**Kick-off: single-phase on-load tap changer for 72.5 kV transformers**

Our transformer customers need to change the turns ratio without switching off. We will build an on-load tap changer that hangs in the transformer tank, 300 a year, at a works cost of no more than €9,000.

**Electrical.** 72.5 kV, 600 A continuous, 50 Hz, steps of up to 1,000 V. Tests to earth: 140 kV AC and 350 kV impulse. Fault current: 8 kA for 3 s. At least 80 positions, with no more than 30 leads to the transformer. The load must never be interrupted, and every switching arc needs at least one half cycle (10 ms) in which to go out.

**Oil.** Any oil that switching soils must stay apart from the tank's oil. Oil reaches 105 °C. The conservator puts up to 0.6 bar on the tap changer's own oil, and a fault must be relieved below 5 bar.

**Room and mass.** 2,300 mm below the tank cover, 250 mm above it, 1,100 x 900 mm in plan with pipes. No more than 550 kg with its oil.

**Interfaces.** 24 M12 studs on a 690 mm circle, with a flat gasket inside them. Three DN25 PN10 pipe flanges. M10 cable lugs. The customer's motor drive makes 16.5 turns a step at about 190 rpm, gives 10 N m, and takes a 25 mm shaft end with a 12 mm cross bolt.

**Installation and service.** The tank cover goes on after the tap changer has been fixed to the active part. Whatever wears by switching must lift out upwards with the tank's oil left in place. The position must be readable at the head.

**Our means.** Turning, milling, gear cutting, grinding, sheet work, welding, plating and painting in house. Regular suppliers for forgings, castings of all kinds, plastic and rubber mouldings, extrusions, sintered parts, springs, laminates, wound tube and ceramics.

# The design

**Eighty positions from thirty leads**

One tap per position would need 80 leads. Eighteen fine contacts with a reversing switch give only 2 x 18 - 1 = 35 positions. So I add a coarse selector, which puts whole blocks of winding in series with the fine one. Four coarse taps give 4 x 18 - 1 = 71, too few; five give 89. That takes 25 leads at most.

**Two cages side by side**

The fine contacts sit on nine insulating bars at two levels, odd taps above and even taps below. All eighteen on one level, with the same 37 mm of oil between their shields, would need a cage about 90 mm larger in radius. The unit would then be about 1,130 mm long, over the limit. A coarse cage under the fine one would add a 711 mm bar length to the 2,037 mm below the cover, and 2,300 is allowed. So the cages stand side by side, 422 mm between centres, on a common base.

Each bridge is a pair of copper fingers that grip a 16 mm blade at one end and a collector ring or arc at the other. A spring at each end gives 75 N (4 mm at 18.8 N/mm). Fault currents in the two fingers run the same way, so they pull the fingers together.

**Select first, then throw the load**

The bridges cannot break 600 A. While one carries the load, the idle one moves to the next tap, and a separate diverter switch then transfers the current. The drive needs 16.5 / 190 min = 5.2 s for a step, far too slow for an arc, so it winds two springs that throw the switch.

The worm has two starts and the wheel 33 teeth, so 16.5 input turns make exactly one turn of the outside shaft. Gears of 22 and 44 teeth halve that, and the Geneva driver makes half a turn a step, moving the odd and even wheels alternately. A wheel has seven steps of 30° and two of 75°, the latter beside the lone bar that faces the coarse cage. Pins on the wheels turn five-slot stars, which move the coarse bridges 36° at a time while they carry no load current.

On reversal the idle bridge already stands on the right tap. A dog coupling with half a turn free leaves the selector still for that step.

**Arcs in oil, in three shares**

Vacuum interrupters would keep the oil clean, but a set of them with its drive would take a large part of €9,000. I choose copper-tungsten tips in oil and accept oil service. Three sectors in parallel carry 200 A each. Their main contacts won't part quite together, so the last may have to break up to 600 A: the tips must be proven at that, or the current forced to divide.

Each sector has a main and a transition contact for either side. In degrees of a 60° swing, the near main contact opens at 12, the far transition contact closes at 25, the near one opens at 35 and the far main contact closes at 48. One path is always closed. Each transition path has 3 ohms: 200 A drops 600 V in it, and a 1,000 V step drives 1,000 / 6 = 167 A round the loop.

The two springs together give 2 x 2.79 x 95 = 530 N at rest and 2 x 2.79 x 155 = 865 N when wound. Closing the contacts takes an estimated 430 N. Oil dashpots pace the throw; I estimate 44 ms for the load to pass over, with 11.5 and 20 ms for the two arcs.

**Keeping 350 kV away from the head**

The floor of the switching compartment and all below it are live; the head is earthed. Between them stands a wound glass-epoxy cylinder, 466 mm outside with a 10 mm wall. From the output band to the nearest rivet head there are 414 mm along its surface. Inside, the resistor packs stay about 220 mm below the earthed flange, a mean of 1.6 kV/mm at the impulse test.

A drive shaft down the middle would stand in the way of the diverter when it is lifted. It runs outside instead, as a 48 mm glass-fibre rod with 851 mm between its steel ends. At an estimated 60 N m its 38 mm ends see 5.6 MPa in torsion, before the pin holes are allowed for, which is still to be done.

**One vessel that also carries the selector**

The cylinder is the frame. The floor below and the support flange above are each bonded in and held by 24 rivets; the gear housing hangs from three legs of the floor. A 4 bar rupture disc opens by 4.4 bar. That pressure puts 0.44 x π/4 x 446² = 69 kN on the floor, or 2.9 kN a rivet and 57 MPa of shear. The floor's plate is 17 mm thick and sees between 50 and 82 MPa, depending on how stiffly its rim holds it. Sand-cast A356-T6 yields at about 165 MPa. A 12 mm plate would see up to 82 x (17/12)² = 165 MPa, with nothing in hand, and a fault could burst it into the transformer tank. The 5 mm more weigh 1.7 kg.

**In before the cover, out through it**

The cages are about 930 mm long and cannot pass an opening inside 690 mm of studs. So the support flange is separate from the head. The unit goes onto the active part first, and the head is then screwed down to the flange with 24 M8 screws. For service the head cover comes off and the diverter, with springs and resistors, lifts out as one insert through a 416 mm bore. Its sprung leaves slide off the wall terminals. On the way back two pilot pins enter funnels on the floor.

**What 300 a year pays for**

- Twelve parts, among them base, gear housing, floor and head, are sand cast in A356. Dies of that size would not pay. In iron, the head's 20 mm plate alone would weigh 36 kg against 13.
- The 32 end shields a unit make 9,600 a year, enough for die casting.
- The 15 arc chutes and three contact shells are compression moulded.
- Cage bars are sawn from laminate strip and drilled or routed, with no mould.
- Most flat copper and steel parts are laser cut. Most gears are hobbed on cut blanks.
- One spring size serves all 36 places behind the diverter's moving contacts.

**Bought parts and building order**

Ball bearings, bushes, seals, keys, circlips, rupture disc, cable lugs and fasteners are bought. The shaft seals in hot oil are FKM.

The gearing goes into its housing from below. The centre tube, bridges and collectors are set on the base; housing and bars follow. The compartment is built separately: floor, crank shaft, cylinder, terminals, output band lowered over the cylinder, support flange, rivets. It is bolted to the selector and the leads are connected. Then come the outside shaft, head, insert, cover, pipes and gearbox. Before the gearbox is lowered onto the shaft's key, its input is turned until the disc shows the position in which the selector stands.

**Against the brief**

- Positions and leads: met, 89 and at most 25.
- 600 A continuous: temperature rise to be tested. The selector leads run at 600 / 185 = 3.2 A/mm².
- 8 kA for 3 s: to be tested. The selector leads warm by about 40 K.
- 140 kV and 350 kV: to be tested.
- Uninterrupted load: met with new tips, as the transition contacts overlap by 35 - 25 = 10°. The cam falls 0.44 mm a degree, so 2.2 mm of wear in each would end that; a wear limit must be set.
- 10 ms for each arc: to be tested by oscillogram. The shorter estimate has only 1.5 ms in hand.
- Separate oil at 0.6 bar and 105 °C: tightness to be tested.
- Relief below 5 bar: the disc opens by 4.4 bar; the peak pressure in a fault is to be tested.
- Room: met, 2,037 mm below and 210 mm above the cover, about 1,040 x 780 mm in plan.
- Mass: estimated at 446 kg with oil; to be weighed.
- Studs, pipe flanges, lugs and shaft end: met, with 24 holes of 14 mm on 690 mm round a 15 mm gasket land, three DN25 PN10 flanges, 10.5 and 11 mm holes for M10, and a 25 mm end with a 12.2 mm cross hole.
- Drive torque: 60 / 16.5 / 0.6 = 6.1 N m at 60% efficiency, against 10; to be tested.
- Installation: met, the support flange ends 24 mm below the head's seat.
- Lift-out: not shown yet. The insert is 401 mm over its leaves as drawn, against 406 between the rivet heads; how far the free leaves spring out must be worked out.
- Readable position: met. A disc turns 4° a step behind a window. Bare ticks would have to be counted, so every fifth one, and the 89th, is engraved with its position number. The nearest number is never more than 12° from the pointer, or 8 mm, and the window is 30 mm wide.
- Cost: not costed, so €9,000 stays open until parts and hours are priced, before release. Arcs in oil, sand castings and shared parts serve it.

Weak spots: switching soils the oil. The worm wheel has plain helical teeth, because our hobber cuts no throat, so they touch the worm over a small area, whose pressure must be reckoned. The floor's stress is only reckoned, without its bores or the heat; these must be added, and it needs a pressure test.

design.py (build123d, millimetres) builds the pieces and their assembly, and ends with product, the parts list, where each made piece names the folder of its shop programs. Part 1 of 7:

FILE: design.py
"""Single-phase in-tank on-load tap changer, 72.5 kV, 600 A: resistor diverter switch, 18-contact fine selector, five-tap coarse selector."""

import math
from functools import cache

from build123d import *


PLAY, PRESS, BEARING_FIT, HOUSING_FIT, TUBE_PLAY = 0.06, 0.03, 0.01, 0.02, 0.3  # on the diameter
DRAFT, STOCK, BLEND = 1.5, 3, 3  # sand castings: degrees, what is left on faces to be machined, and the radius in inside corners
EDGE, CAST_EDGE, EYE_EDGE = 0.5, 1, 2  # chamfers: on the cut edges that a hand meets, where a cut face meets a casting's skin, and in lifting eyes
PLAIN_WASHER_T, CONICAL_WASHER_T, PALM_PITCH = 1.6, 2, 32  # ISO 7089 M6 and M8; DIN 6796 M8; two M10 holes for a lead of the transformer
M3_HOLE, M5_HOLE, M6_HOLE, M8_HOLE, M10_HOLE, M12_HOLE, FLANGE_HOLE = 3.4, 5.5, 6.6, 9, 11, 13.5, 14  # ISO 273 medium; M12 in a flange
M3_CLOSE, M6_CLOSE, M10_CLOSE = 3.2, 6.4, 10.5  # ISO 273 fine
M5_SEAT, M6_SEAT, M8_SEAT, M12_SEAT = 9, 11, 15, 20  # counterbores for ISO 4762
SHORT_THREAD, LONG_THREAD = 14, 19  # the usual depths of blind holes: for M5 and M6; for M8, and M6 in laminate
RIVET_HOLE, CROSS_PIN_D, CROSS_PIN_L = 8.1, 8, 50

# ---- Shafts and what they run in
SPINDLE_D, STUB_D, PIVOT_D, BUSH_D, PIVOT_BUSH_D = 30, 25, 20, 38, 26
BEARING_D, BEARING_W, BEARING_SHOULDER_D = 55, 13, 48  # 6006
WORM_BEARING_D, WORM_BEARING_W = 47, 12  # 6005
SEAL_D, SEAL_W, SEAL_TRACK_D, FLOOR_SEAL_W, SEAL_LEAD_D, SEAL_LEAD_L = 47, 7, 35, 8, 32, 4  # DIN 3760
RELIEF_D = 29.5  # between two bearing seats
KEY_W, KEY_H, KEY_L, KEY_DEPTH, KEYWAY_DEPTH = 8, 7, 18, 4, 3.3  # DIN 6885
DRIVE_KEY_L, DRIVER_KEY_L = 20, 32  # square-ended keys: 80 N/mm2 on the outside shaft at 60 N m, 100 N/mm2 on the Geneva driver at 120 N m
CIRCLIP_GROOVES = {12: (11.5, 1.1), 25: (23.9, 1.3), 30: (28.6, 1.6)}  # DIN 471: diameter and width, by the shaft

# ---- Selector cages. The fine cage stands on the origin, under the oil compartment.
COARSE_X = -422
BASE_R, BASE_T, BASE_RING_Z, BASE_SKIRT_Z, BASE_HUB_Z = 240, 24, 34, 76, 43
BASE_WALL, BASE_PARTING, BASE_WINDOW_W, BASE_ARM_W, BASE_HUBS, SPIGOT_H, BASE_VENT_D = 12, 7, 280, 130, (86, 78), 30, 72
BASE_BOND_R, BASE_BOND_ANGLE, BOND_SEAT_D, BOND_THREAD_L, RING_LUG_L, RING_LUG_R, RING_LUG_T = 56, -60, 22, 11.5, 16, 2.8, 1  # the bonding lead's ends
RING_BORE_R, RING_SKIRT_R, RING_R = 180, 197, 235
RING_T, RING_H, RING_HOLE_L, BAR_FLAT_W, SPARE_BAR_ANGLES = 15, 53, 20, 80, (135, -135)
COARSE_RING_ARC, RING_EAR_R, RING_EAR_ANGLE, RING_EAR_D = (40, 320), 240, 45, 26
BAR_R, BAR_W, NARROW_BAR_W, BAR_T, BAR_EDGE_R = 195, 50, 40, 16, 2  # BAR_R: the inner face
BAR_Z, BAR_L, BAR_END, BAR_SCREW_SIDE = 38, 711, 18, 11
FINE_PITCH, WIDE_PITCH, COARSE_PITCH = 30, 75, 36
K_ANGLE = 180  # the lone bar that faces the coarse cage
FINE_ANGLES = [K_ANGLE + WIDE_PITCH + FINE_PITCH * k - 360 for k in range(8)] + [K_ANGLE]
COARSE_ANGLES = [180 + COARSE_PITCH * k for k in range(-2, 3)]
REAR_BAR_ANGLE, TAKE_OFF_ANGLE = 74, -54
UPPER_Z, LOWER_Z = LEVELS = (500, 285)  # odd taps above, even taps below
END_SHIELD_L, END_SHIELD_W, END_SHIELD_T, END_SHIELD_FLOOR = 56, 34, 16, 7
SHIELD_D, SHIELD_T, SHIELD_RECESS_D, SHIELD_NUT_T, SPANNER_HOLE_R = 58, 22, 37, 16, 15
TAP_D, TAP_END_D, STUD_IN, STUD_OUT, STUD_HOLE = 24, 22, 47, 63, 52  # lengths from the bar's inner face
TAP_SLOT_W, TAP_SLOT_H, TAP_SLOT_R, TAP_WASHER_T, TAP_WASHER_SEAT = 24.5, 16.1, 3.2, 1.8, 37
BALL_D, BALL_Z, BALL_FLATS, BALL_HOLE_L, WASHER_T = 26, 9, 22, 18, 2.5
BLADE_T = 16  # all that the bridges grip
COARSE_LEG_T, COARSE_BOLT_X, COARSE_HALF, COARSE_BLADE_L, STRAP_W, STRAP_T = 8, 49, 14, 24, 30, 6
RAIL_R = (62, 82)
LINK_T, LINK_R = 8, sum(RAIL_R) / 2

# ---- Rotors
TUBE_D, TUBE_BORE, TUBE_TOP, PLUG_T, HUB_WASHER_T = 112, 96, 705, 4, 2
COARSE_TUBE_D, COARSE_TUBE_BORE = 50, 30
COLLECTOR_D, COLLECTOR_HALF, COLLECTOR_FLAT_R, COLLECTOR_SCREW_R, COLLECTOR_ANGLES = 144, 16, 56.5, 69.5, (165, 15)
TERMINAL_BODY_D, TERMINAL_NOSE_D, TERMINAL_BODY_R, LEAD_SOCKET_D, LEAD_SOCKET_L, LEAD_SOCKET_R = 30, 24, (9, 45), 20.5, 21, 25
FINGER_L, FINGER_W, FINGER_T, FINGER_PAD, FINGER_PAD_L, FINGER_SCREW = 107, 26, 10, 2, 22, 18
FINE_BRIDGE_R, COARSE_BRIDGE_R = 116, 123  # the fingers' middle; their ends pass the contact shields at 3
JAW_BACK, BRIDGE_FLOAT = BLADE_T / 2 + FINGER_T, 1  # a bridge rises or sinks so far in its carrier to find the blade
BRIDGE_SCREW_L, BRIDGE_NUT_D, BRIDGE_NUT_HOLE, BRIDGE_NUT_FLATS, BRIDGE_NUT_HEAD = 60, 10, 10.3, 13, 5
CARRIER_T, CARRIER_UP = 20, JAW_BACK + BRIDGE_FLOAT
CONTACT_SPRING_D, CONTACT_SPRING_WIRE, CONTACT_SPRING_COILS, CONTACT_SPRING_FREE, CONTACT_SPRING_L = 10, 1.6, 6, 22, 18  # 75 N
DRIVE_BAR_R, DRIVE_BAR_W, DRIVE_BAR_LEAD, DRIVE_SCREW_SIDE, NOTCH_THREAD = 75, 30, 110, 8, 21
LEVER_Z, ROTOR_STEP = TUBE_TOP + PLUG_T + HUB_WASHER_T, CARRIER_T + HUB_WASHER_T  # the odd rotor's hub, and how much higher the even rotor stands
DRIVE_BAR_L = LEVER_Z + CARRIER_T - BASE_HUB_Z
COARSE_BAR_R, COARSE_BAR_LEAD, COARSE_BAR_TOP, FOOT_LUG_H = 38, 112, 768, 52
COARSE_BAR_SCREWS, COARSE_SCREW_SIDE, SPINDLE_PIN_Z = (85, 735), 16, 675
UPPER_AT, LOWER_AT, COARSE_AT = 105, 75, 180  # where the bridges stand

# ---- Gear housing
HOUSING_Z, HOUSING_H, HOUSING_R, HOUSING_WALL, HOUSING_TOP_T, NECK_W = 765, 140, 195, 8, 9, 310
HOUSING_TOP = HOUSING_Z + HOUSING_H
FINE_LUGS, COARSE_LUGS, LUG_T, LUG_SCREW_R, LUG_SCREW_SIDE = (0, 116, -116), (56, 180, -56), 14, 213, 17
LEG_ANGLES, LEG_R, LEG_W, LEG_T, LEG_BOLT_Z, LEG_BOLT_SIDE, LEG_SEAT = (0, 117, -117), 165, 68, 30, 930, 19, 17
HOUSING_BOND_R, HOUSING_BOND_ANGLE, BOND_PAD_H = 160, 44, 2
DOWEL_D, DOWEL_R, STOP_PIN_D, STOP_PIN_R, STOP_ARM_W, STOP_BOSS_D, STOP_BOSS_L, STOP_PIN_DEPTH = 8, 210, 16, 138, 54, 34, 42, 32
POST_H, POST_T, DRIVER_BOSS_H, SPINDLE_BOSS_H, JOURNAL_PAD_H, LIFTING_LUG_R, LIFTING_EYE_D, HOUSING_VENT_D = 63, 28, 45, 3, 2, 166, 22, 22

# ---- Geneva gearing, mirrored about GEAR_Z; heights count from there
GEAR_Z, DRIVER_X = 836, -176
CRANK_T, WHEEL_FROM, WHEEL_MID, WHEEL_TO, LOCK_TO = 16, 10, 20, 32, 42
STAR_FROM, STAR_T, GEAR_W, COARSE_GEAR_BORE, COARSE_FLANGE_D = 33, 10, 12, 60, 110
PINION_FROM = STAR_FROM + STAR_T
PINION_TO = PINION_FROM + GEAR_W
FOOT_BEARING_Z = GEAR_Z - PINION_TO - 6
SHORT_CRANK = -DRIVER_X * math.sin(math.radians(FINE_PITCH / 2))
LONG_CRANK = -DRIVER_X * math.sin(math.radians(WIDE_PITCH / 2))
PIN_D, PIN_H, PIN_SHANK_D, UNDERCUT_R, SLOT_W = 16, 10, 10, 0.6, 17
SLEEVE_LEAD = 4
WHEEL_R, WHEEL_HORN_R, WHEEL_ROOT_R, WHEEL_SEAT, WHEEL_SLIT, BARREL_D, LOCK_PLAY = 166, 156, 121, 26, 2, 60, 0.3
BARREL_FLAT = -DRIVER_X - WHEEL_R - 1.5
STAR_R, STAR_SLOTS, STAR_PIN_R, LOCK_R = 98.5, 5, 112, 97
JOURNAL_BORE, JOURNAL_D, JOURNAL_FLANGE_T, INNER_SLEEVE_D, OUTER_SLEEVE_D = 50, 64, 5, 86, 108
MODULE, STAR_TEETH, COARSE_TEETH, FLOOR_TEETH, SHAFT_TEETH = 4, 41, 82, 44, 22

# ---- Oil compartment
FLOOR_Z, FLOOR_T, FLOOR_LIP, FLOOR_RIM_H, FLOOR_BOSS_H, PIVOT_BOSS_H = 1030, 17, 5, 50, 58, 29  # the plate sees 82 N/mm2 at most when the rupture disc opens
CYLINDER_D, CYLINDER_BORE, CYLINDER_TOP, SPIGOT_BORE = 466, 446, 1977, 416.4
CYLINDER_Z = FLOOR_Z + FLOOR_LIP
RIVET_LEVELS, RIVET_ANGLES = (1064, 1959), [9.5 + 15 * k for k in range(24)]
SHAFT_X, SHAFT_D, SHAFT_END_D, FERRULE_D, FERRULE_SOCKET = -308, 48, 38, 50, 36
SHAFT_Z, SHAFT_TOP = 1112, 1963  # the length that shows between the ferrules
ARM_R, ARM_L, ARM_FLARE, ARM_T, ARM_SKIRT, ARM_BOSS_D, ARM_BOSS_H = 74, 142, 15, 7, 22, 68, 28
FLOOR_GEAR_Z, HUB_L, FLOOR_GEAR_W, GEAR_WINDOW_D = 1006, 20, 15, 36
COUPLING_D, COUPLING_Z, DOG_Z, DOG_H = 48, 952, 984, 10
CRANK_BEARINGS, DRAIN_AT, DRAIN_SEAT_D, DRAIN_PAD_H, GUIDE_POST_R, GUIDE_POST_D, POST_END_D, GUIDE_POST_Z = (0, 28), (110, 90), 30, 2, 165, 30, 16, 1060
GUIDE_POST_L, GUIDE_BORE_L, FUNNEL_D, FUNNEL_L, POST_VENT_D = 160, 108, 28, 12, 5
PILOT_D, PILOT_L, PILOT_TIP_D, PILOT_TIP_L, PILOT_COLLAR_D, PILOT_COLLAR_T = 15.7, 110, 5, 14, 20, 3  # the insert is guided over its last 77, before any contact or jaw engages
SWITCH_Z, SECTORS, MAIN_ANGLE, TRANSITION_ANGLE = 1387, (-60, 60, 180), 40, 17
TERMINAL_ANGLES = [s + a for s in SECTORS for a in (-MAIN_ANGLE, 0, MAIN_ANGLE)]  # three to a sector
STUD_D, TERMINAL_IN, TERMINAL_SEAT, TERMINAL_FACE = 20, 200, 232, 251  # the last three are radii
TERMINAL_HEAD_D, TERMINAL_HEAD_T, TERMINAL_STUD_L, SADDLE_T = 38, 13, 21, 4
PALM_T, CABLE_LUG_L, LEAD_R, LEAD_Z = 4, 40, 254, 960  # the leads lie at LEAD_R round the cylinder, and cross under the floor at LEAD_Z
BAND_Z, BAND_H, BAND_R, BAND_T, SPLICE_T, BAND_JOINT, BAND_SCREW_TURN, BAND_TAKE_OFF = 1505, 33, 255.35, 5, 8, -111, 7.5, 75
BAND_EDGE_R, BAND_ARC = 1, (0.2, 359.8)  # round-edged bar, against discharges

# ---- Head
SUPPORT_D, SUPPORT_T, SPIGOT_L, NECK_R, NECK_TOP, SUPPORT_HOLE_R = 720, 12, 40, 245, 2013, 325
HEAD_X, HEAD_D, HEAD_Z, HEAD_T, HEAD_BORE, TANK_BOLT_R = -50, 720, 2037, 20, 450, 345
TANK_BOLT_START, TANK_FACE_R = 7.5, 323  # the tank's flat gasket has a land of 15 inside the holes
HEAD_TOP = HEAD_Z + HEAD_T
COLLAR_R, LEDGE_T, LEDGE_SCREW_R, LOCATING_PIN_D, LOCATING_PIN_R, LOCATING_PIN_ANGLE = 270, 10, 216.5, 10, 288, -107
COVER_D, COVER_T, COVER_BOLT_R, COVER_BOLT_START = 516, 12, 245, 10
COVER_SPIGOT_R, COVER_BELLY_R, COVER_BELLY_T = 223, (130, 205), 12  # underneath, the cover thickens toward its middle, to bear twice the bursting pressure
PORT_R, PORT_D, PORT_BORE, PORT_BOLT_R, PAD_H, PORT_RING_T = 297, 76, 25, 28.5, 20, 10
PORT_E2, PORT_S, PORT_Q, PORT_RELAY = (107.5 + 15 * k for k in range(4))
ELBOW_ANGLES = (PORT_RELAY, PORT_Q, PORT_S)
BLANKS = ((PORT_E2, PAD_H), (-102.5, PAD_H), (-132.5, 10), (-117.5, 10))  # angle and pad height; all but the last open to the tank
PIPE_D, PIPE_WALL, PIPE_BEND, PIPE_RISE, PIPE_RUN, BLEEDER_X = 33.7, 3.2, 50, 83, 142, 68
PIPE_FLANGE_D, PIPE_FLANGE_T, PIPE_BOLT_R = 115, 16, 42.5  # EN 1092-1, DN25 PN10
PIPE_NECK_D, PIPE_NECK_H, PIPE_COLLAR_H = 36, 4, 26
BURST_AT, BURST_D, BURST_BOLT_R, BURST_T, COVER_BLEEDER_AT = (-75, 55), 184, 80, 10, (190, 98)
BURST_BORE, BURST_DISC_T, BURST_COLLAR_D, BURST_COLLAR_H, WEATHER_CAP_T, WEATHER_CAP_GRIP = 120, 1, 128, 7, 1, 0.5
BLEEDER_H, BLEEDER_HEX_H, VENT_SEAT_Z, BLEEDER_FOOT, BLEEDER_SPIGOT, BLEEDER_PAD_D, BLEEDER_PAD_H, SEALING_RING_T = 22, 6, 6.5, 14, 3, 30, 2, 1.5
HEAD_LUG_R, HEAD_LUG_ANGLE, HEAD_LUG_W, HEAD_LUG_H, HEAD_LUG_T, HEAD_EYE_D = 328, -150, 44, 40, 14, 20
EARTH_AT, EARTH_H, HEAD_THREAD_L = (-280, -125), 10, 24
HEAD_O_RING, BURST_O_RING, PORT_O_RING, BOX_O_RING = (460, 5), (130, 4), (32, 3), (60, 3)  # inside diameter and cord

# ---- Upper gearbox, packed with grease; x counts from the outside shaft, heights from the head's top
BOX_L, BOX_R, BOX_LOWER_R, BOX_UNDER, BOX_STEP, BOX_H, BOX_FOOT_T = 126, 75, 71, 53, 121, 180, 12
BOX_FOOT_Y, BOX_SEAT_Y, BOX_RIM_W, LID_R, LID_T, LID_SEAT, GASKET_T = 75, 48, 10, 80, 9, 4, 1
PEDESTAL_L, PEDESTAL_W, PEDESTAL_X, PEDESTAL_CORE_D = 40, 90, -59, 38  # it ends 18 from the middle of the tank's nearest studs
WORM_Z, WORM_BOSS_D, WORM_BOSS_Y, WORM_BEARING_Y, INPUT_Y = 85, 84, 100, 62, 135
WORM_MODULE, WORM_STARTS, WORM_TEETH, WORM_ANGLE, WORM_L, WORM_NECK_D, WORM_WHEEL_W = 3, 2, 33, 10.5, 54, 24, 26
INPUT_SEAT_Y, INPUT_BOLT_HOLE = WORM_BEARING_Y + WORM_BEARING_W + 2, 12.2
WORM_PITCH_D = WORM_MODULE * WORM_STARTS / math.sin(math.radians(WORM_ANGLE))
WHEEL_PITCH_D = WORM_MODULE * WORM_TEETH / math.cos(math.radians(WORM_ANGLE))
WORM_LEAD = math.pi * WORM_PITCH_D * math.tan(math.radians(WORM_ANGLE))
WORM_X = -(WORM_PITCH_D + WHEEL_PITCH_D) / 2
OUTPUT_BEARINGS, OUTPUT_COLLAR_Z, OUTPUT_KEY_Z, WHEEL_SPACER_D = (-4, 51), -20, -38, 37  # the lower bearing stands proud and centres the gearbox on the head
DIAL_PINION_TEETH, LAY_TEETH, DIAL_TEETH, DIAL_SHIFT, DIAL_TICKS = 12, 108, 120, 0.3, 90  # module 1
TICK_R, TICK_DEPTH, TICK_START = (45, 55), 0.3, -180 / DIAL_TEETH
NUMBERED, NUMBER_R, DIGIT_W, DIGIT_PITCH, DIGIT_LINE, DIGIT_GAP, DRAWN_AT = (*range(5, 90, 5), 89), 39, 3, 4.5, 0.7, 1.3, 53  # the selector is drawn in position 53
LAY_X = -(DIAL_PINION_TEETH + LAY_TEETH) / 2
DIAL_X = LAY_X - (DIAL_PINION_TEETH + DIAL_TEETH) / 2
DIAL_PLATE_Z, DIAL_PLATE_T, ARBOR_FOOT, LAY_Z, DIAL_Z = 127, 8, 4.2, 147, 166
ARBOR_D, ARBOR_HOLE, DIAL_GEAR_W, DIAL_PINION_W = 6, 6.05, 6, 10
WINDOW_X, WINDOW_D, GLASS_D, POINTER_L = -170, 30, 36, 8

# ---- Spring accumulator; heights count from its guide bars
SLIDE_Z, STROKE, GUIDE_BAR_D, SPRING_BAR_Y, OUTER_BAR_Y = 1165, 60, 16, 35, 95
MAIN_SPRING_D, MAIN_SPRING_WIRE, MAIN_SPRING_COILS, MAIN_SPRING_FREE, MAIN_SPRING_L = 40, 4, 20, 265, 170  # together 530 to 865 N; closing the contacts takes 430 N at most
CHEEK_T, CHEEK_W, END_BLOCK_T, BAR_SEAT_L, BAR_SEAT_D = 12, 26, 32, 27, GUIDE_BAR_D + 0.02
CUSHION_D, CUSHION_L, CUSHION_DEPTH, CUSHION_PLAY = 26, 48, 50.5, 0.16  # the cheeks' noses are pistons in oil dashpots, which pace the throw from before the main contact opens
NOSE_RELIEF_D, NOSE_RELIEF_L, DASHPOT_D, DASHPOT_L, DASHPOT_FLANGE_D, DASHPOT_FLANGE_T, DASHPOT_END_D, SPRING_BAR_SEAT_L = 17, 34, 34, 64, 38, 3, 24, 61
DASHPOT_PRESS = 0.06  # it closes the bore by 0.04, which leaves the piston 0.12 of play
ORIFICE_D, ORIFICE_L, END_BLOCK_FOOT = 2.4, 2, -25  # so short that it brakes much alike in hot and in cold oil
CHEEK_X = MAIN_SPRING_L / 2
END_BLOCK_X = CHEEK_X + CHEEK_T + STROKE / 2
YOKE_T, YOKE_BOSS, YOKE_W, YOKE_RELIEF_W, YOKE_FOOT, YOKE_TOP, TRIP_PIN_Z = 10, 6, 220, 164, -34, 24, 12
ECCENTRIC_D, ECCENTRIC_Z, JAW_T, JAW_L = 100, 1094, 20, 110
JAW_X = (ECCENTRIC_D + 0.2 + JAW_T) / 2
PAWL_Z, PAWL_T, PAWL_BORE, PAWL_PIVOT, TRIP_PIN_D, TRIP_PIN_AT, PAWL_TRIP = 28, 10, 12, (85, 78), 8, (-87, 95), 6.8
TRIP_PIN_SEAT = TRIP_PIN_D - 0.02  # the undersize reamer for dowel pins
STEP_X, STEP_Y, STEP_H, LATCH_PLAY = 14, 70, 9, 1.5  # the step that a pawl props, and how far the slide runs past its nose
PAWL_SPRING_X, PAWL_SPRING_Y, PAWL_SPRING_L, TRIPPED_SPRING_L = 137, 100, 40, 36.7
PAWL_SPRING_D, PAWL_SPRING_WIRE, PAWL_SPRING_COILS, PAWL_SPRING_FREE = 10, 1.2, 14, 50  # 22 N
SPRING_PIN_D, SPRING_PIN_L, SPRING_PIN_DEPTH, TAIL_PIN_L, TAIL_PIN_DEPTH, PAWL_TAIL = 5, 35, 10, 16, 8, (12, 23.2)  # a pawl's spring sits on a pin at each end
LEVER_PIN_Y, LEVER_COLLAR_D, LEVER_COLLAR_T, SWING, FORK_HUB_D, FORK_PIN_DEPTH = 52, 22, 1.5, 60, 56, 76
PLATE_Z, PLATE_T = 1227, 10

# ---- Diverter switch; heights count from SWITCH_Z
SHELL_R, SHELL_T, SHELL_HALF, SHELL_ARC, SHELL_SCREW_Z = 172, 10, 128, 56, 119
GUIDE_GAP, GUIDE_T, GROOVE_DEPTH, PUSHER_T, SPACER_R, SPACER_D, SPACER_SEAT = 110, 40, 8, 16, 158, 24, 18
CAM_Z, CAM_D, CAM_CLOSED, CAM_OPEN, CAM_DWELL, CAM_RAMP, CAM_EASE = 85.75, 176, 76, 63, 11, 34, 0.125  # the cams have 0.5 of end play between the bushes
# In degrees of the swing: the continuous contact opens at 8 and the main contact at 12, the far transition contact closes at 25,
# the near one opens at 35, the far main contact closes at 48 and its continuous contact at 52. In hot oil the main contact's arc
# has 11.5 ms to go out and the transition contact's 20 ms, each more than a half cycle; the load passes over in 44 ms.
WIPE, SHUNT_WIPE = 4, 2  # how far a pusher goes on after its arcing contact, or its continuous contact, has closed
PUSHER_L, CONTACT_X, CONTACT_T, TIP_T, TIP_Z, CONTACT_SCREW_Z = 58, 62, 10, 6, 65, 42
CONTACT_W, TONGUE_Z, CAM_PIN_D, CAM_PIN_DEPTH, CAM_GROOVE_DEPTH, CAM_WINDOW_D, VENT_D = 30, 85, 10, 14, 10, 36, 24
SHOULDER_D, SHOULDER_L, SHOULDER_HOLE = 6, 30, 6.3  # ISO 7379
INSERT_D, INSERT_PITCH, INSERT_L = 8, 1, 10  # steel threads for those screws in the laminate
WIPE_SPRING_WIRE, WIPE_SPRING_FREE = 1.25, 24  # 25 N open, 37 N on a closed continuous contact, 50 N on a closed arcing contact
OPEN_SPRING_L = SHOULDER_L - CONTACT_T
SPRING_SEAT = CONTACT_X + WIPE - OPEN_SPRING_L
FIXED_BACK, FIXED_D, FIXED_T, OUTPUT_BAR_T, OUTPUT_BAR_END, LEAF_T, LEAF_BEND = 171, 36, 11, 5, 19, 3, 10
FIXED_NECK_D, FIXED_NECK_R, SHELL_PAD_H, SHELL_FLAT_Z, CONTACT_SPACER_D = 20, 182.2, 0.5, 90, 28  # a contact's neck stands proud of the shell, so the load's joints clamp only metal
SHUNT_HALF, SHUNT_GAP, SHUNT_SCREW_Z, SHUNT_FIXING = 34, 38, 8.5, 25  # the continuous contacts
SHUNT_T = FIXED_BACK - CAM_CLOSED - PUSHER_L - SHOULDER_L + SHUNT_WIPE
SHELL_PARTING = (SHELL_R + SHELL_T) * math.cos(math.radians(SHELL_ARC))
BOND_ANGLE, BOND_W, BOND_T, BOND_BEND = SECTORS[1] + MAIN_ANGLE, 20, 1, 3
CONTACT_OFFSETS, PAIR_ANGLE, PAIR_HALF = (-MAIN_ANGLE, -TRANSITION_ANGLE, TRANSITION_ANGLE, MAIN_ANGLE), (MAIN_ANGLE + TRANSITION_ANGLE) / 2, (MAIN_ANGLE - TRANSITION_ANGLE) / 2
CONTACT_ANGLES = [s + a for s in SECTORS for a in CONTACT_OFFSETS]
CHUTE_R, CHUTE_TENON_R, CHUTE_T, CHUTE_GROOVE = 132, 156, 5, 4
CHUTE_ANGLES = [s + a for s in SECTORS for a in (-MAIN_ANGLE - PAIR_HALF, -PAIR_ANGLE, 0, PAIR_ANGLE, MAIN_ANGLE + PAIR_HALF)]
ROD_R, ROD_Z, ROD_D, ROD_L, ROD_PALM_T, ROD_PALM_L = FIXED_BACK - FIXED_T / 2, TIP_Z + 10, 6, 105, 4, 22
RESISTOR_ANGLES = [s + way * PAIR_ANGLE for s in SECTORS for way in (-1, 1)]
RESISTOR_X, TAIL_Y = ROD_R * math.cos(math.radians(PAIR_HALF)) - ROD_PALM_T / 2, ROD_R * math.sin(math.radians(PAIR_HALF))
ELEMENTS, ELEMENT_PITCH, ELEMENT_T, ELEMENT_H, ELEMENT_LEGS, ELEMENT_LEG, ELEMENT_SLIT = 4, 12, 0.8, 160, 11, 3.2, 2  # 3 ohms a pack, for steps of 1,000 V
ELEMENT_W = ELEMENT_LEGS * (ELEMENT_LEG + ELEMENT_SLIT) - ELEMENT_SLIT
TAB_L, TAB_BEND, TAIL_W, TAIL_Z = 14, 1.2, 10, 20
PACK_X = -ELEMENT_T - TAB_L - ELEMENT_W / 2
CERAMIC_L, CERAMIC_T, CERAMIC_SLOT, FRAME_Y, FRAME_T, FRAME_RAIL, FRAME_REBATE = 64, 12, 5, 30, 12, 20, 2
ELEMENT_Z, PACK_H = CERAMIC_T - CERAMIC_SLOT + ELEMENT_H / 2, ELEMENT_H + 2 * (CERAMIC_T - CERAMIC_SLOT) + 0.3  # room for the elements to grow when hot
SPARK_GAP, GAP_STRIP_W, GAP_STRIP_T, GAP_STRIP_RUN, GAP_STRIP_BEND = 5, 20, 2, 10, 4
GAP_HOLDER_T, GAP_HOLDER_W, GAP_HOLDER_H, GAP_SCREW_Y = 14, 80, 35, 33
HANGER_Z, HANGER_T, HANGER_SPIGOT, HANGER_WEB_T, HANGER_LUG_H, LIFTING_EYE_R = NECK_TOP + LEDGE_T, 10, 36, 13, 20, 115
HANGER_ANGLES = [77.5 + 90 * k for k in range(4)]
SUPPORT_SCREW_LEVELS, SUPPORT_SCREW_ANGLES = (SWITCH_Z + 141, HANGER_Z - 20), range(30, 360, 60)
SUCTION_R, SUCTION_D, SUCTION_Z = 198, 16, 1055
PIPE_CLIP_Z, PIPE_CLIP_T, PIPE_CLIP_WALL, PIPE_CLIP_MOUTH = 1090, 10, 2, 15.4

ADD, CUT = Mode.ADD, Mode.SUBTRACT
STANDING, HANGING = (Align.CENTER, Align.CENTER, Align.MIN), (Align.CENTER, Align.CENTER, Align.MAX)
CENTRE, FLIP, BOTH = [(0, 0)], Rot(180, 0, 0), (1, -1)


# ======== Places


def polar(r, angle):
    return r * math.cos(math.radians(angle)), r * math.sin(math.radians(angle))


def circle_of(r, count, start=0):
    return [polar(r, start + 360 * k / count) for k in range(count)]


def up(z):
    return Pos(0, 0, z)


def spin(angle):
    return Rot(0, 0, angle)


def radial(r, angle=0, z=0, side=0):
    """A place whose own z points outward and whose own x points down."""
    return spin(angle) * Pos(r, side, z) * Rot(0, 90, 0)


def lean(height):
    """How far a drafted wall falls back over its height."""
    return height * math.tan(math.radians(DRAFT))


def spots(points, z=0):
    return [Pos(x, y, z) for x, y in points]


def each(outer, inner):
    return [a * b for a in outer for b in inner]


def key_seat(shaft_d, z, angle=0):
    return radial(shaft_d / 2 - KEY_DEPTH, angle, z)


def ring_screws(angles, z, r=BAR_R):
    return [radial(r, a, z, way * BAR_SCREW_SIDE) for a in angles for way in BOTH]


def lug_screws(angles, z):
    return [spin(a) * Pos(LUG_SCREW_R, way * LUG_SCREW_SIDE, z) for a in angles for way in BOTH]


def far_ends(places, depth):
    """Where holes that run inward from the places come out again."""
    return each(places, [up(-depth) * FLIP])


def leg_bolts(r, z):
    return [radial(r, a, z, way * LEG_BOLT_SIDE) for a in LEG_ANGLES for way in BOTH]


def port(angle, z):
    return spin(angle) * Pos(PORT_R, 0, z)


COARSE, BOTH_ENDS = Pos(COARSE_X, 0, 0), [spin(0), spin(180)]
COARSE_CAGE_ANGLES = [*COARSE_ANGLES, REAR_BAR_ANGLE, TAKE_OFF_ANGLE]
CAGES = ((Pos(), TUBE_BORE, FINE_ANGLES), (COARSE, COARSE_TUBE_BORE, COARSE_CAGE_ANGLES))  # place, spigot, bars
RING_SCREW_Z = BAR_Z + BAR_L - BAR_END - HOUSING_Z
FINE_DOWELS, COARSE_DOWELS = ([polar(DOWEL_R, a) for a in lugs if a % 180] for lugs in (FINE_LUGS, COARSE_LUGS))
RING_EARS = [spin(way * RING_EAR_ANGLE) * Pos(RING_EAR_R, 0) for way in BOTH]  # the coarse ring's open ends are screwed to the housing's neck
STOP_PIN, SPANNER_HOLES = [(-STOP_PIN_R, 0)], circle_of(SPANNER_HOLE_R, 2)
WHEEL_SCREWS, WHEEL_DOWELS = ([polar(75, way * a) for a in angles for way in BOTH] for angles in ((100, 160), (130,)))
STAR_PIN_SEATS = [polar(STAR_PIN_R, way * WIDE_PITCH / 2) for way in BOTH]
STAR_SCREWS, COARSE_WHEEL_SCREWS, JOURNAL_SCREWS = circle_of(36, 3), circle_of(43, 4, 45), circle_of(54, 4)
INNER_SLEEVE_SCREWS = circle_of((JOURNAL_D + INNER_SLEEVE_D) / 4, 4, 45)
OUTER_SLEEVE_SCREWS = circle_of((INNER_SLEEVE_D + OUTER_SLEEVE_D) / 4, 4, 45)
COUPLING_KEY_TURN, GEAR_WINDOWS = 180 / FLOOR_TEETH, circle_of(52, 6)
LEDGE_SCREWS, COVER_BOLTS = circle_of(LEDGE_SCREW_R, 24, COVER_BOLT_START), circle_of(COVER_BOLT_R, 24, COVER_BOLT_START)
LOCATING_PINS = circle_of(LOCATING_PIN_R, 2, LOCATING_PIN_ANGLE)
HANGER_SCREWS = [polar(LEDGE_SCREW_R, a) for a in HANGER_ANGLES]
PORT_BOLTS, PIPE_BOLTS, BURST_BOLTS = circle_of(PORT_BOLT_R, 4, 45), circle_of(PIPE_BOLT_R, 4, 45), circle_of(BURST_BOLT_R, 8, 22.5)
BOX_BOLTS = [(22 * a, 60 * b) for a in BOTH for b in BOTH]
LID_SCREWS = [(BOX_R - 5, 0), (5 - BOX_R - BOX_L, 0), *[(x, way * (BOX_R - 5)) for x in (0, -BOX_L) for way in BOTH]]
DIAL_PLATE_SCREWS, ARBORS = [(WORM_X, 56 * way) for way in BOTH], [(LAY_X, 0), (DIAL_X, 0)]
WORM_AXIS = Pos(WORM_X, 0, WORM_Z) * Rot(90, 0, 0)
GUIDE_POSTS, SPACER_POSTS = circle_of(GUIDE_POST_R, 2, BOND_ANGLE), circle_of(SPACER_R, 3)
GUIDE_BAR_YS = (SPRING_BAR_Y, -SPRING_BAR_Y, OUTER_BAR_Y, -OUTER_BAR_Y)
SPRING_BARS = [Pos(0, y, 0) for y in GUIDE_BAR_YS[:2]]
END_BLOCK_SCREWS = [(END_BLOCK_T / 2, 65 * way) for way in BOTH]
END_BLOCKS, CHEEKS = each(BOTH_ENDS, [Pos(END_BLOCK_X, 0, 0)]), each(BOTH_ENDS, each(SPRING_BARS, [Pos(CHEEK_X + CHEEK_T / 2, 0, 0)]))
YOKE_THREADS, JAW_THREADS, CHEEK_THREADS = [(CHEEK_X + YOKE_T / 2, y) for y in (-100, -65, 0, 65, 100)], [(JAW_X, y) for y in (-42, 0, 42)], circle_of(7, 2, 90)
YOKE_SCREWS, JAW_SCREWS = each(BOTH_ENDS, each(spots(YOKE_THREADS), [FLIP])), each(BOTH_ENDS, spots(JAW_THREADS, PLATE_T))
CHEEK_SCREWS = each(CHEEKS, spots(CHEEK_THREADS, PAWL_Z + PAWL_T))
PAWL_PIVOTS = [(way * PAWL_PIVOT[0], way * PAWL_PIVOT[1]) for way in BOTH]
TRIP_PINS = [(way * TRIP_PIN_AT[0], way * TRIP_PIN_AT[1]) for way in BOTH]
PLATE_SCREWS = [polar(155, a) for a in (70, 110, -110, -70)]
SHELL_SCREW_OFFSETS, CAM_HOLES, CAM_WINDOWS = (-50, -PAIR_ANGLE, PAIR_ANGLE, 50), circle_of(42, 3, 60), circle_of(44, 3)
FRAME_SCREWS, GAS_HOLES = circle_of(FRAME_Y, 2, 90), circle_of(112, 6)[1:]
RESISTORS = [spin(a) * Pos(RESISTOR_X + PACK_X, 0, 0) for a in RESISTOR_ANGLES]
ELEMENT_ROW = spots([(0, (k - (ELEMENTS - 1) / 2) * ELEMENT_PITCH) for k in range(ELEMENTS)])


# ======== Features, each used inside a BuildPart


def outline(points, plane=Plane.XY):
    """A closed sketch; a third number rounds that corner."""
    with BuildSketch(plane) as sketch:
        Polygon(*[p[:2] for p in points], align=None)
        for x, y, radius in (p for p in points if len(p) == 3):
            fillet(sketch.vertices().sort_by_distance((x, y, 0))[0], radius)
    return sketch.sketch


def oblong(x0, x1, width, radius=0):
    corners = [(x0, -width / 2), (x1, -width / 2), (x1, width / 2), (x0, width / 2)]
    return outline([(*c, radius) if radius else c for c in corners])


def pattern(feature, places, mode):
    with Locations(*places):
        add(feature.part, mode=mode)


def prism(points, z0, z1, at=(Pos(),), plane=Plane.XY, mode=ADD):
    with BuildPart() as feature:
        extrude(outline(points, plane.offset(z0)), z1 - z0, dir=plane.z_dir)
    pattern(feature, at, mode)


def web(points, thickness, at=(Pos(),), mode=ADD):
    """An upright outline (x, z), as thick to either side."""
    prism(points, -thickness / 2, thickness / 2, at, Plane.XZ, mode)


def turned(points, at=Pos(), arc=(0, 360), mode=ADD):
    """An outline (r, z) revolved."""
    revolve(at * spin(arc[0]) * outline(points, Plane.XZ), Axis.Z.located(at), arc[1] - arc[0], mode=mode)


def hoop(r0, r1, z0, z1, at=Pos(), arc=(0, 360), mode=ADD):
    turned([(r0, z0), (r1, z0), (r1, z1), (r0, z1)], at, arc, mode)


def stepped(z, *steps, lead=1, edge=0.5):
    """A shaft from z upward through steps (diameter, up to), chamfered at both ends and at its shoulders."""
    points = [(0, z), (steps[0][0] / 2 - lead, z), (steps[0][0] / 2, z + lead)]
    for (d, z), (next_d, _) in zip(steps, steps[1:]):
        low, high, way = min(d, next_d) / 2, max(d, next_d) / 2, 1 if next_d > d else -1
        points += [(low, z), *([(high - edge, z), (high, z + way * edge)] if high - low > 3 * edge > 0 else [(high, z)])][::way]
    d, z = steps[-1]
    turned([*points, (d / 2, z - lead), (d / 2 - lead, z), (0, z)])


def boss(d, z0, z1, at=CENTRE, mode=ADD):
    with Locations(*spots(at, z0)):
        Cylinder(d / 2, z1 - z0, align=STANDING, mode=mode)


def bore(d, z0, z1, at=CENTRE):
    boss(d, z0, z1, at, CUT)


def drill(d, depth, places):
    """Holes from each place inward."""
    with Locations(*places):
        Cylinder(d / 2, depth, align=HANGING, mode=CUT)


def break_mouths(d, places, width=EDGE):
    """Chamfers on the holes that run inward from the places."""
    with Locations(*places):
        Cone(d / 2 - width, d / 2 + width, 2 * width, align=HANGING, mode=CUT)


def countersink(m, depth, places):
    """Seats for ISO 10642 screws."""
    with BuildPart() as seat:
        turned([(0, 0), (1.12 * m, 0), (0.55 * m, -0.57 * m), (0.55 * m, -depth), (0, -depth)])
    pattern(seat, places, CUT)


def block(x0, x1, width, z0, z1, at=(Pos(),), radius=0, mode=ADD):
    with BuildPart() as feature:
        extrude(up(z0) * oblong(x0, x1, width, radius), z1 - z0, dir=(0, 0, 1))
    pattern(feature, at, mode)


def oval(x0, x1, width, z0, z1, at=(Pos(),), mode=ADD):
    """A round-ended bar between two centres."""
    with BuildPart() as feature:
        extrude(up(z0) * stadium(x0, x1, width), z1 - z0, dir=(0, 0, 1))
    pattern(feature, at, mode)


def bent_strip(path, width, thickness, radius):
    """The path (x, z) is that of its middle, and starts along +x."""
    with BuildLine(Plane.XZ) as middle:
        FilletPolyline(*path, radius=radius)
    with BuildSketch(Plane.YZ.offset(path[0][0])) as section:
        with Locations((0, path[0][1])):
            Rectangle(width, thickness)
    sweep(section.sketch, middle.line)


def drafted(sketch, z0, z1, radius=0, mode=ADD, angle=DRAFT):
    """A cast form: the sketch at z0, narrowing toward z1, where its edges are rounded."""
    with BuildPart() as form:
        extrude(up(z0) * sketch, z1 - z0, dir=(0, 0, 1))
        draft([f for f in form.faces() if abs(f.normal_at().Z) < 0.5], Plane((0, 0, z0), z_dir=(0, 0, z1 - z0)), angle)
        if radius:
            fillet(form.edges().group_by(Axis.Z)[-1 if z1 > z0 else 0], radius)
    add(form.part, mode=mode)


def cast_boss(d, z0, z1, at=CENTRE, radius=2, mode=ADD):
    """Drafted, d across at its free end z1."""
    for place in spots(at):
        turned([(0, z0), (d / 2 + lean(abs(z1 - z0)), z0), (d / 2, z1, radius) if radius else (d / 2, z1), (0, z1)], place, mode=mode)


def faced_boss(d, z0, z1, at=CENTRE):
    """Cast with stock beyond z1, and with a bevel of which a chamfer stays when it is faced."""
    way = math.copysign(1, z1 - z0)
    for place in spots(at):
        turned([(0, z0), (d / 2 + lean(abs(z1 - z0)), z0), (d / 2, z1 - way * CAST_EDGE), (d / 2 - CAST_EDGE - STOCK, z1 + way * STOCK), (0, z1 + way * STOCK)], place)


def faced_pad(d, z0, z1, at=CENTRE):
    """A low boss, d across when it is faced at z1. Its side slopes, and leaves no sharp edge."""
    for place in spots(at):
        turned([(0, z0), (d / 2 + z1 - z0, z0), (d / 2 - STOCK, z1 + STOCK), (0, z1 + STOCK)], place)


def parted(sketch, z0, parting, z1, below=0, above=0, mode=ADD):
    """A cast form that narrows both ways from its parting."""
    drafted(sketch, parting, z0, below, mode)
    drafted(sketch, parting, z1, above, mode)


def rib(points, thickness, at=(Pos(),), radius=0):
    """A cast web (x, z) that thins, from the height of its first point, to that thickness at its far edge. A radius rounds its back."""
    root = points[0][1]
    tip = max((p[1] for p in points), key=lambda z: abs(z - root))
    half, foot = thickness / 2, thickness / 2 + lean(abs(tip - root))
    with BuildPart() as feature:
        prism([(-foot, root), (foot, root), (half, tip), (-half, tip)], -400, 400, plane=Plane.YZ)
        web(points, 2 * foot + 2, mode=Mode.INTERSECT)
        if radius:
            fillet(feature.faces().sort_by(Axis.X)[-1].edges().sort_by(SortBy.LENGTH)[-2:], radius)
    pattern(feature, at, ADD)


def sharp_edges(part, z0, z1, way):
    """The inside (-1) or outside (1) corners between two heights."""
    sides = {}
    for face in part.faces():
        for edge in face.edges():
            sides.setdefault(edge, []).append((face, edge))

    def is_sharp(edge, first, second):
        middle = edge @ 0.5
        return z0 - 0.01 < middle.Z < z1 + 0.01 and way * first[0].normal_at(middle).cross(second[0].normal_at(middle)).dot(first[1] % 0.5) > 0.3

    return [edge for edge, pair in sides.items() if len(pair) == 2 and is_sharp(edge, *pair)]


def blend(part, z0, z1=None, radius=BLEND):
    """Rounds the sharp inside corners at one height, or between two."""
    fillet(sharp_edges(part, z0, z0 if z1 is None else z1, -1), radius)


def break_rims(part, z):
    """Chamfers the rims of the hollows that open at that height."""
    corners = sharp_edges(part, z, z, 1)
    rims = [wire for wire in Wire.combine(corners) if wire.is_closed]
    chamfer([edge for edge in corners if any(rim.distance_to(edge @ 0.5) < 0.01 for rim in rims)], CAST_EDGE)


def blend_roots(part, z, radius=BLEND):
    """Rounds the root of all that stands free on the flat faces at that height."""
    flats = part.faces().filter_by(Axis.Z).filter_by_position(Axis.Z, z - 0.01, z + 0.01)
    fillet([edge for face in flats for edge in face.inner_wires().edges()], radius)


def cast_opening(sketch, z0, parting, z1):
    """An opening that is narrowest at the parting."""
    for z in (z0, z1):
        drafted(sketch, parting, z, mode=CUT, angle=-DRAFT)


def stadium(x0, x1, width):
    with BuildSketch() as sketch:
        with Locations(((x0 + x1) / 2, 0)):
            SlotCenterToCenter(x1 - x0, width)
    return sketch.sketch


def round_of(d, at=(0, 0)):
    with BuildSketch() as sketch:
        with Locations(at):
            Circle(d / 2)
    return sketch.sketch


def inside_corners(part):
    """Its upright edges that have more than half a turn of material round them."""
    solid = part.solid()
    return [edge for edge in part.edges().filter_by(Axis.Z) if sum(solid.is_inside(edge.center() + Vector(p)) for p in circle_of(0.1, 12, 11)) > 6]


def keyed_bore(d, z0, z1):
    bore(d, z0, z1)
    block(0, d / 2 + KEYWAY_DEPTH, KEY_W, z0, z1, mode=CUT)


def keyway(*seats, straight=KEY_L - KEY_W):
    oval(-straight / 2, straight / 2, KEY_W, 0, 2 * KEY_H, seats, CUT)


def seal_lead_in(z, way):
    """A taper at the end of a seal's track, from which the track runs up or down."""
    turned([(SEAL_LEAD_D / 2, z), (SEAL_TRACK_D / 2, z), (SEAL_TRACK_D / 2, z + way * SEAL_LEAD_L)], mode=CUT)


def circlip_seat(shaft_d, z, way=1):
    """Diameter and ends of the groove for a circlip that lies over z, or under it."""
    d, width = CIRCLIP_GROOVES[shaft_d]
    return d, *sorted((z, z + way * width))


def circlip_groove(*seats):
    for d, z0, z1 in seats:
        hoop(d / 2, d / 2 + 1, z0, z1, mode=CUT)


def o_ring_section(inside, cord, z=0):
    """A groove in a face; squeezes the ring by a fifth."""
    r0, r1 = inside / 2, inside / 2 + 1.4 * cord
    return [(r0, z - 0.8 * cord), (r1, z - 0.8 * cord), (r1, z), (r0, z)]


def o_ring_groove(inside, cord, at):
    turned(o_ring_section(inside, cord), at, mode=CUT)


def gear_outline(module, teeth, shift=0, helix=0):
    """Involute teeth of 20 degrees, one on +x, thinned by 0.08 module for backlash."""
    slant = math.cos(math.radians(helix))
    pitch, pressure = module * teeth / 2 / slant, math.atan(math.tan(math.radians(20)) / slant)
    base, tip, root = pitch * math.cos(pressure), pitch + module * (1 + shift), pitch - module * (1.25 - shift)
    start = max(base, root)

    def half(r):
        roll = math.acos(min(base / r, 1))
        return math.degrees((math.pi / 2 + 2 * shift * math.tan(pressure) - 0.08) / teeth + math.tan(pressure) - pressure - math.tan(roll) + roll)

    radii = [start + (tip - start) * f for f in (0, 0.12, 0.35, 0.65, 1)]
    foot, edges = half(start) + math.degrees(0.1 * (start - root) / root), []
    for k in range(teeth):
        a, step = 360 * k / teeth, 360 / teeth
        for way in BOTH:
            edges.append(Edge.make_spline([Vector(polar(r, a + way * half(r))) for r in radii]))
            if root < base:
                edges.append(Edge.make_line(polar(root, a + way * foot), polar(base, a + way * half(base))))
        edges.append(Edge.make_three_point_arc(polar(tip, a - half(tip)), polar(tip, a), polar(tip, a + half(tip))))
        edges.append(Edge.make_three_point_arc(polar(root, a + foot), polar(root, a + step / 2), polar(root, a + step - foot)))
    return Face(Wire(edges))


# ======== Selector cages


def bar_flats(angles, z0, z1, at=Pos()):
    block(BAR_R, BAR_R + 20, BAR_FLAT_W, z0, z1, [at * spin(a) for a in angles], mode=CUT)


def bond_seat(place):
    """A spot-faced pad with an M6 thread, for an end of the bonding lead."""
    drill(BOND_SEAT_D, STOCK, [place * up(STOCK)])
    drill(6, BOND_THREAD_L, [place])


def ring_gap(inset=0):
    """The coarse cage's rings are open toward the fine cage."""
    return Pos(-inset, 0) * outline([(0, 0), polar(400, COARSE_RING_ARC[1]), polar(400, COARSE_RING_ARC[0])])


BASE_ARMS = (Pos(), COARSE * spin(180))
SKIRT_ROOT = 5  # a bevel in which the bar seats run out with no sharp edge
BASE_BOND = spin(BASE_BOND_ANGLE) * Pos(BASE_BOND_R, 0, BASE_HUB_Z - BASE_WALL - BOND_PAD_H) * spin(180) * FLIP


@cache
def base_form():
    inner, skirt = RING_BORE_R - lean(BASE_SKIRT_Z - BASE_PARTING), RING_SKIRT_R + lean(BASE_SKIRT_Z - BASE_RING_Z)
    ring = [(inner, BASE_PARTING), (inner + 0.2, 0, 3), (RING_R + 0.5, 0, 6), (RING_R + 0.7, BASE_PARTING), (RING_R, BASE_RING_Z, 8), (skirt + SKIRT_ROOT, BASE_RING_Z), (skirt, BASE_RING_Z + SKIRT_ROOT), (RING_SKIRT_R, BASE_SKIRT_Z, 3), (RING_BORE_R, BASE_SKIRT_Z, 3)]
    with BuildPart() as plate:
        parted(stadium(COARSE_X, 0, 2 * BASE_R), 0, BASE_PARTING, BASE_T, 6, 3)
        for window in (oblong(COARSE_X, 0, BASE_WINDOW_W), *[cage * round_of(2 * RING_SKIRT_R) for cage in BASE_ARMS]):
            cast_opening(window, 0, BASE_PARTING, BASE_T)
    with BuildPart() as form:
        turned(ring, COARSE)
        cast_opening(COARSE * ring_gap(), 0, BASE_PARTING, BASE_SKIRT_Z)
        turned(ring)
        add(plate.part)
        for cage, r, (_, spigot, _) in zip(BASE_ARMS, BASE_HUBS, CAGES):
            parted(cage * oblong(0, RING_BORE_R + 8, BASE_ARM_W), 0, BASE_PARTING, BASE_RING_Z, 3, 4)
            parted(cage * round_of(2 * r), 0, BASE_PARTING, BASE_HUB_Z + STOCK, 3, 6)
            drafted(cage * round_of(spigot + 2 * STOCK + 2), BASE_HUB_Z, BASE_SKIRT_Z, 2)
        blend(form, BASE_HUB_Z + STOCK)
        blend(form, BASE_T, radius=2)
    return form.part

@cache
def base_casting():
    """Rings, arms, hubs and the plate between the rings are hollow from below."""
    w = BASE_WALL
    channel = [(RING_BORE_R + w - 1, 0), (RING_R - w, 0), (RING_R - w - 1, BASE_RING_Z - w, 4), (RING_BORE_R + w, BASE_RING_Z - w, 4)]
    with BuildSketch() as wings:
        with Locations((COARSE_X / 2, 0)):
            Rectangle(-COARSE_X / 2, 2 * (BASE_R - w))
            Rectangle(-COARSE_X, BASE_WINDOW_W + 2 * w, mode=CUT)
        with Locations(Pos(), COARSE):
            Circle(RING_R, mode=CUT)
        fillet(wings.vertices(), 7)
    with BuildPart() as open_channel:
        turned(channel, COARSE)
        drafted(COARSE * ring_gap(20), BASE_RING_Z, 0, mode=CUT)
    with BuildPart() as casting:
        add(base_form())
        turned(channel, mode=CUT)
        add(open_channel.part, mode=CUT)
        for wing in wings.faces():
            drafted(wing, 0, BASE_T - w, 4, CUT)
        for cage, r in zip(BASE_ARMS, BASE_HUBS):
            drafted(cage * oblong(0, RING_BORE_R + 26, BASE_ARM_W - 2 * w, 6), 0, BASE_RING_Z - w, 4, CUT)
            drafted(cage * round_of(2 * (r - w)), 0, BASE_HUB_Z - w, 6, CUT)
        cast_boss(BOND_SEAT_D - 4, BASE_HUB_Z - w, BASE_BOND.position.Z - STOCK, [polar(BASE_BOND_R, BASE_BOND_ANGLE)], 0)
        drafted(round_of(BASE_VENT_D + 4), 0, BASE_SKIRT_Z, mode=CUT)  # lets oil into the centre tube
        break_rims(casting, 0)
    return casting.part


@cache
def make_base():
    top = BASE_HUB_Z + SPIGOT_H
    with BuildPart() as base:
        add(base_casting())
        for cage, spigot, angles in CAGES:
            hoop(spigot / 2 - 0.15, 100, BASE_HUB_Z, top, cage, mode=CUT)
            hoop(0, 100, top, BASE_SKIRT_Z, cage, mode=CUT)
            bar_flats(angles, BAR_Z, BASE_SKIRT_Z, cage)
            drill(8, RING_HOLE_L, each([cage], ring_screws(angles, BAR_Z + BAR_END)))
        bond_seat(BASE_BOND)
    return base.part


RING_PARTING = -RING_T / 2
RING_SECTION = [(RING_BORE_R - 0.9, STOCK), (RING_BORE_R - 1.2, RING_PARTING), (RING_BORE_R, -RING_H, 3), (RING_SKIRT_R, -RING_H, 3), (RING_SKIRT_R + 1, -RING_T, 2), (RING_R - 0.2, -RING_T, 6), (RING_R, RING_PARTING), (RING_R - 0.3, STOCK, 9)]


def ring_seats(angles, lugs, dowels):
    bar_flats(angles, -RING_H, -RING_T - 1)
    drill(8, RING_HOLE_L, ring_screws(angles, RING_SCREW_Z))
    drill(8, RING_T, lug_screws(lugs, 0))
    bore(DOWEL_D, -RING_T, 0, dowels)


@cache
def fine_ring_casting():
    with BuildPart() as casting:
        turned(RING_SECTION)
        parted(round_of(50, (DRIVER_X, 0)), -RING_T, RING_PARTING, FOOT_BEARING_Z - HOUSING_Z + STOCK, 2, 2)  # the Geneva driver's foot bearing
        blend(casting, -RING_H, 0)
    return casting.part


@cache
def make_fine_ring():
    seat, bearing = FOOT_BEARING_Z - HOUSING_Z, Pos(DRIVER_X, 0, 0)
    with BuildPart() as ring:
        add(fine_ring_casting())
        hoop(22, 2 * RING_R, 0, seat, bearing, mode=CUT)
        hoop(0, 30, seat, seat + STOCK, bearing, mode=CUT)
        bore(PIVOT_BUSH_D, seat - 20, seat, [(DRIVER_X, 0)])
        ring_seats(FINE_ANGLES, FINE_LUGS, FINE_DOWELS)
        drill(8, RING_HOLE_L, ring_screws(SPARE_BAR_ANGLES, RING_SCREW_Z, RING_SKIRT_R + 1))
    return ring.part


@cache
def coarse_ring_casting():
    with BuildPart() as casting:
        turned(RING_SECTION)
        for ear in RING_EARS:
            parted(ear * stadium(-34, 0, RING_EAR_D), -RING_T, RING_PARTING, STOCK)
        blend(casting, -RING_H, STOCK, 2)
        cast_opening(ring_gap(), -RING_H, RING_PARTING, STOCK)
        parted(oblong(-RING_SKIRT_R, STOP_ARM_W / 2 - STOP_PIN_R, STOP_ARM_W, 12), -RING_T, RING_PARTING, STOCK, 3, 2)
        cast_boss(STOP_BOSS_D, -RING_T, -STOP_BOSS_L, STOP_PIN)  # arm and socket of the lower stop pin
        blend(casting, -RING_H, STOCK, 2)
    return casting.part


@cache
def make_coarse_ring():
    with BuildPart() as ring:
        add(coarse_ring_casting())
        split(bisect_by=Plane.XY, keep=Keep.BOTTOM)
        ring_seats(COARSE_CAGE_ANGLES, COARSE_LUGS, COARSE_DOWELS)
        drill(8, RING_T, RING_EARS)
        bore(STOP_PIN_D - PRESS, -STOP_PIN_DEPTH, 0, STOP_PIN)
    return ring.part


def bar_holes_at(heights, sides=(0,)):
    return [radial(BAR_T, 0, z - BAR_Z, side) for z in heights for side in sides]


BAR_END_HOLES = bar_holes_at((BAR_Z + BAR_END, BAR_Z + BAR_L - BAR_END), (BAR_SCREW_SIDE, -BAR_SCREW_SIDE))
LEVEL_HOLES, TAKE_OFF_HOLES = bar_holes_at(LEVELS), bar_holes_at([LOWER_Z], (BAR_SCREW_SIDE, -BAR_SCREW_SIDE))


def cage_bar(width, holes=()):
    with BuildPart() as bar:
        block(0, BAR_T, width, 0, BAR_L, radius=BAR_EDGE_R)
        drill(M8_HOLE, BAR_T, [*BAR_END_HOLES, *holes])
    return bar.part
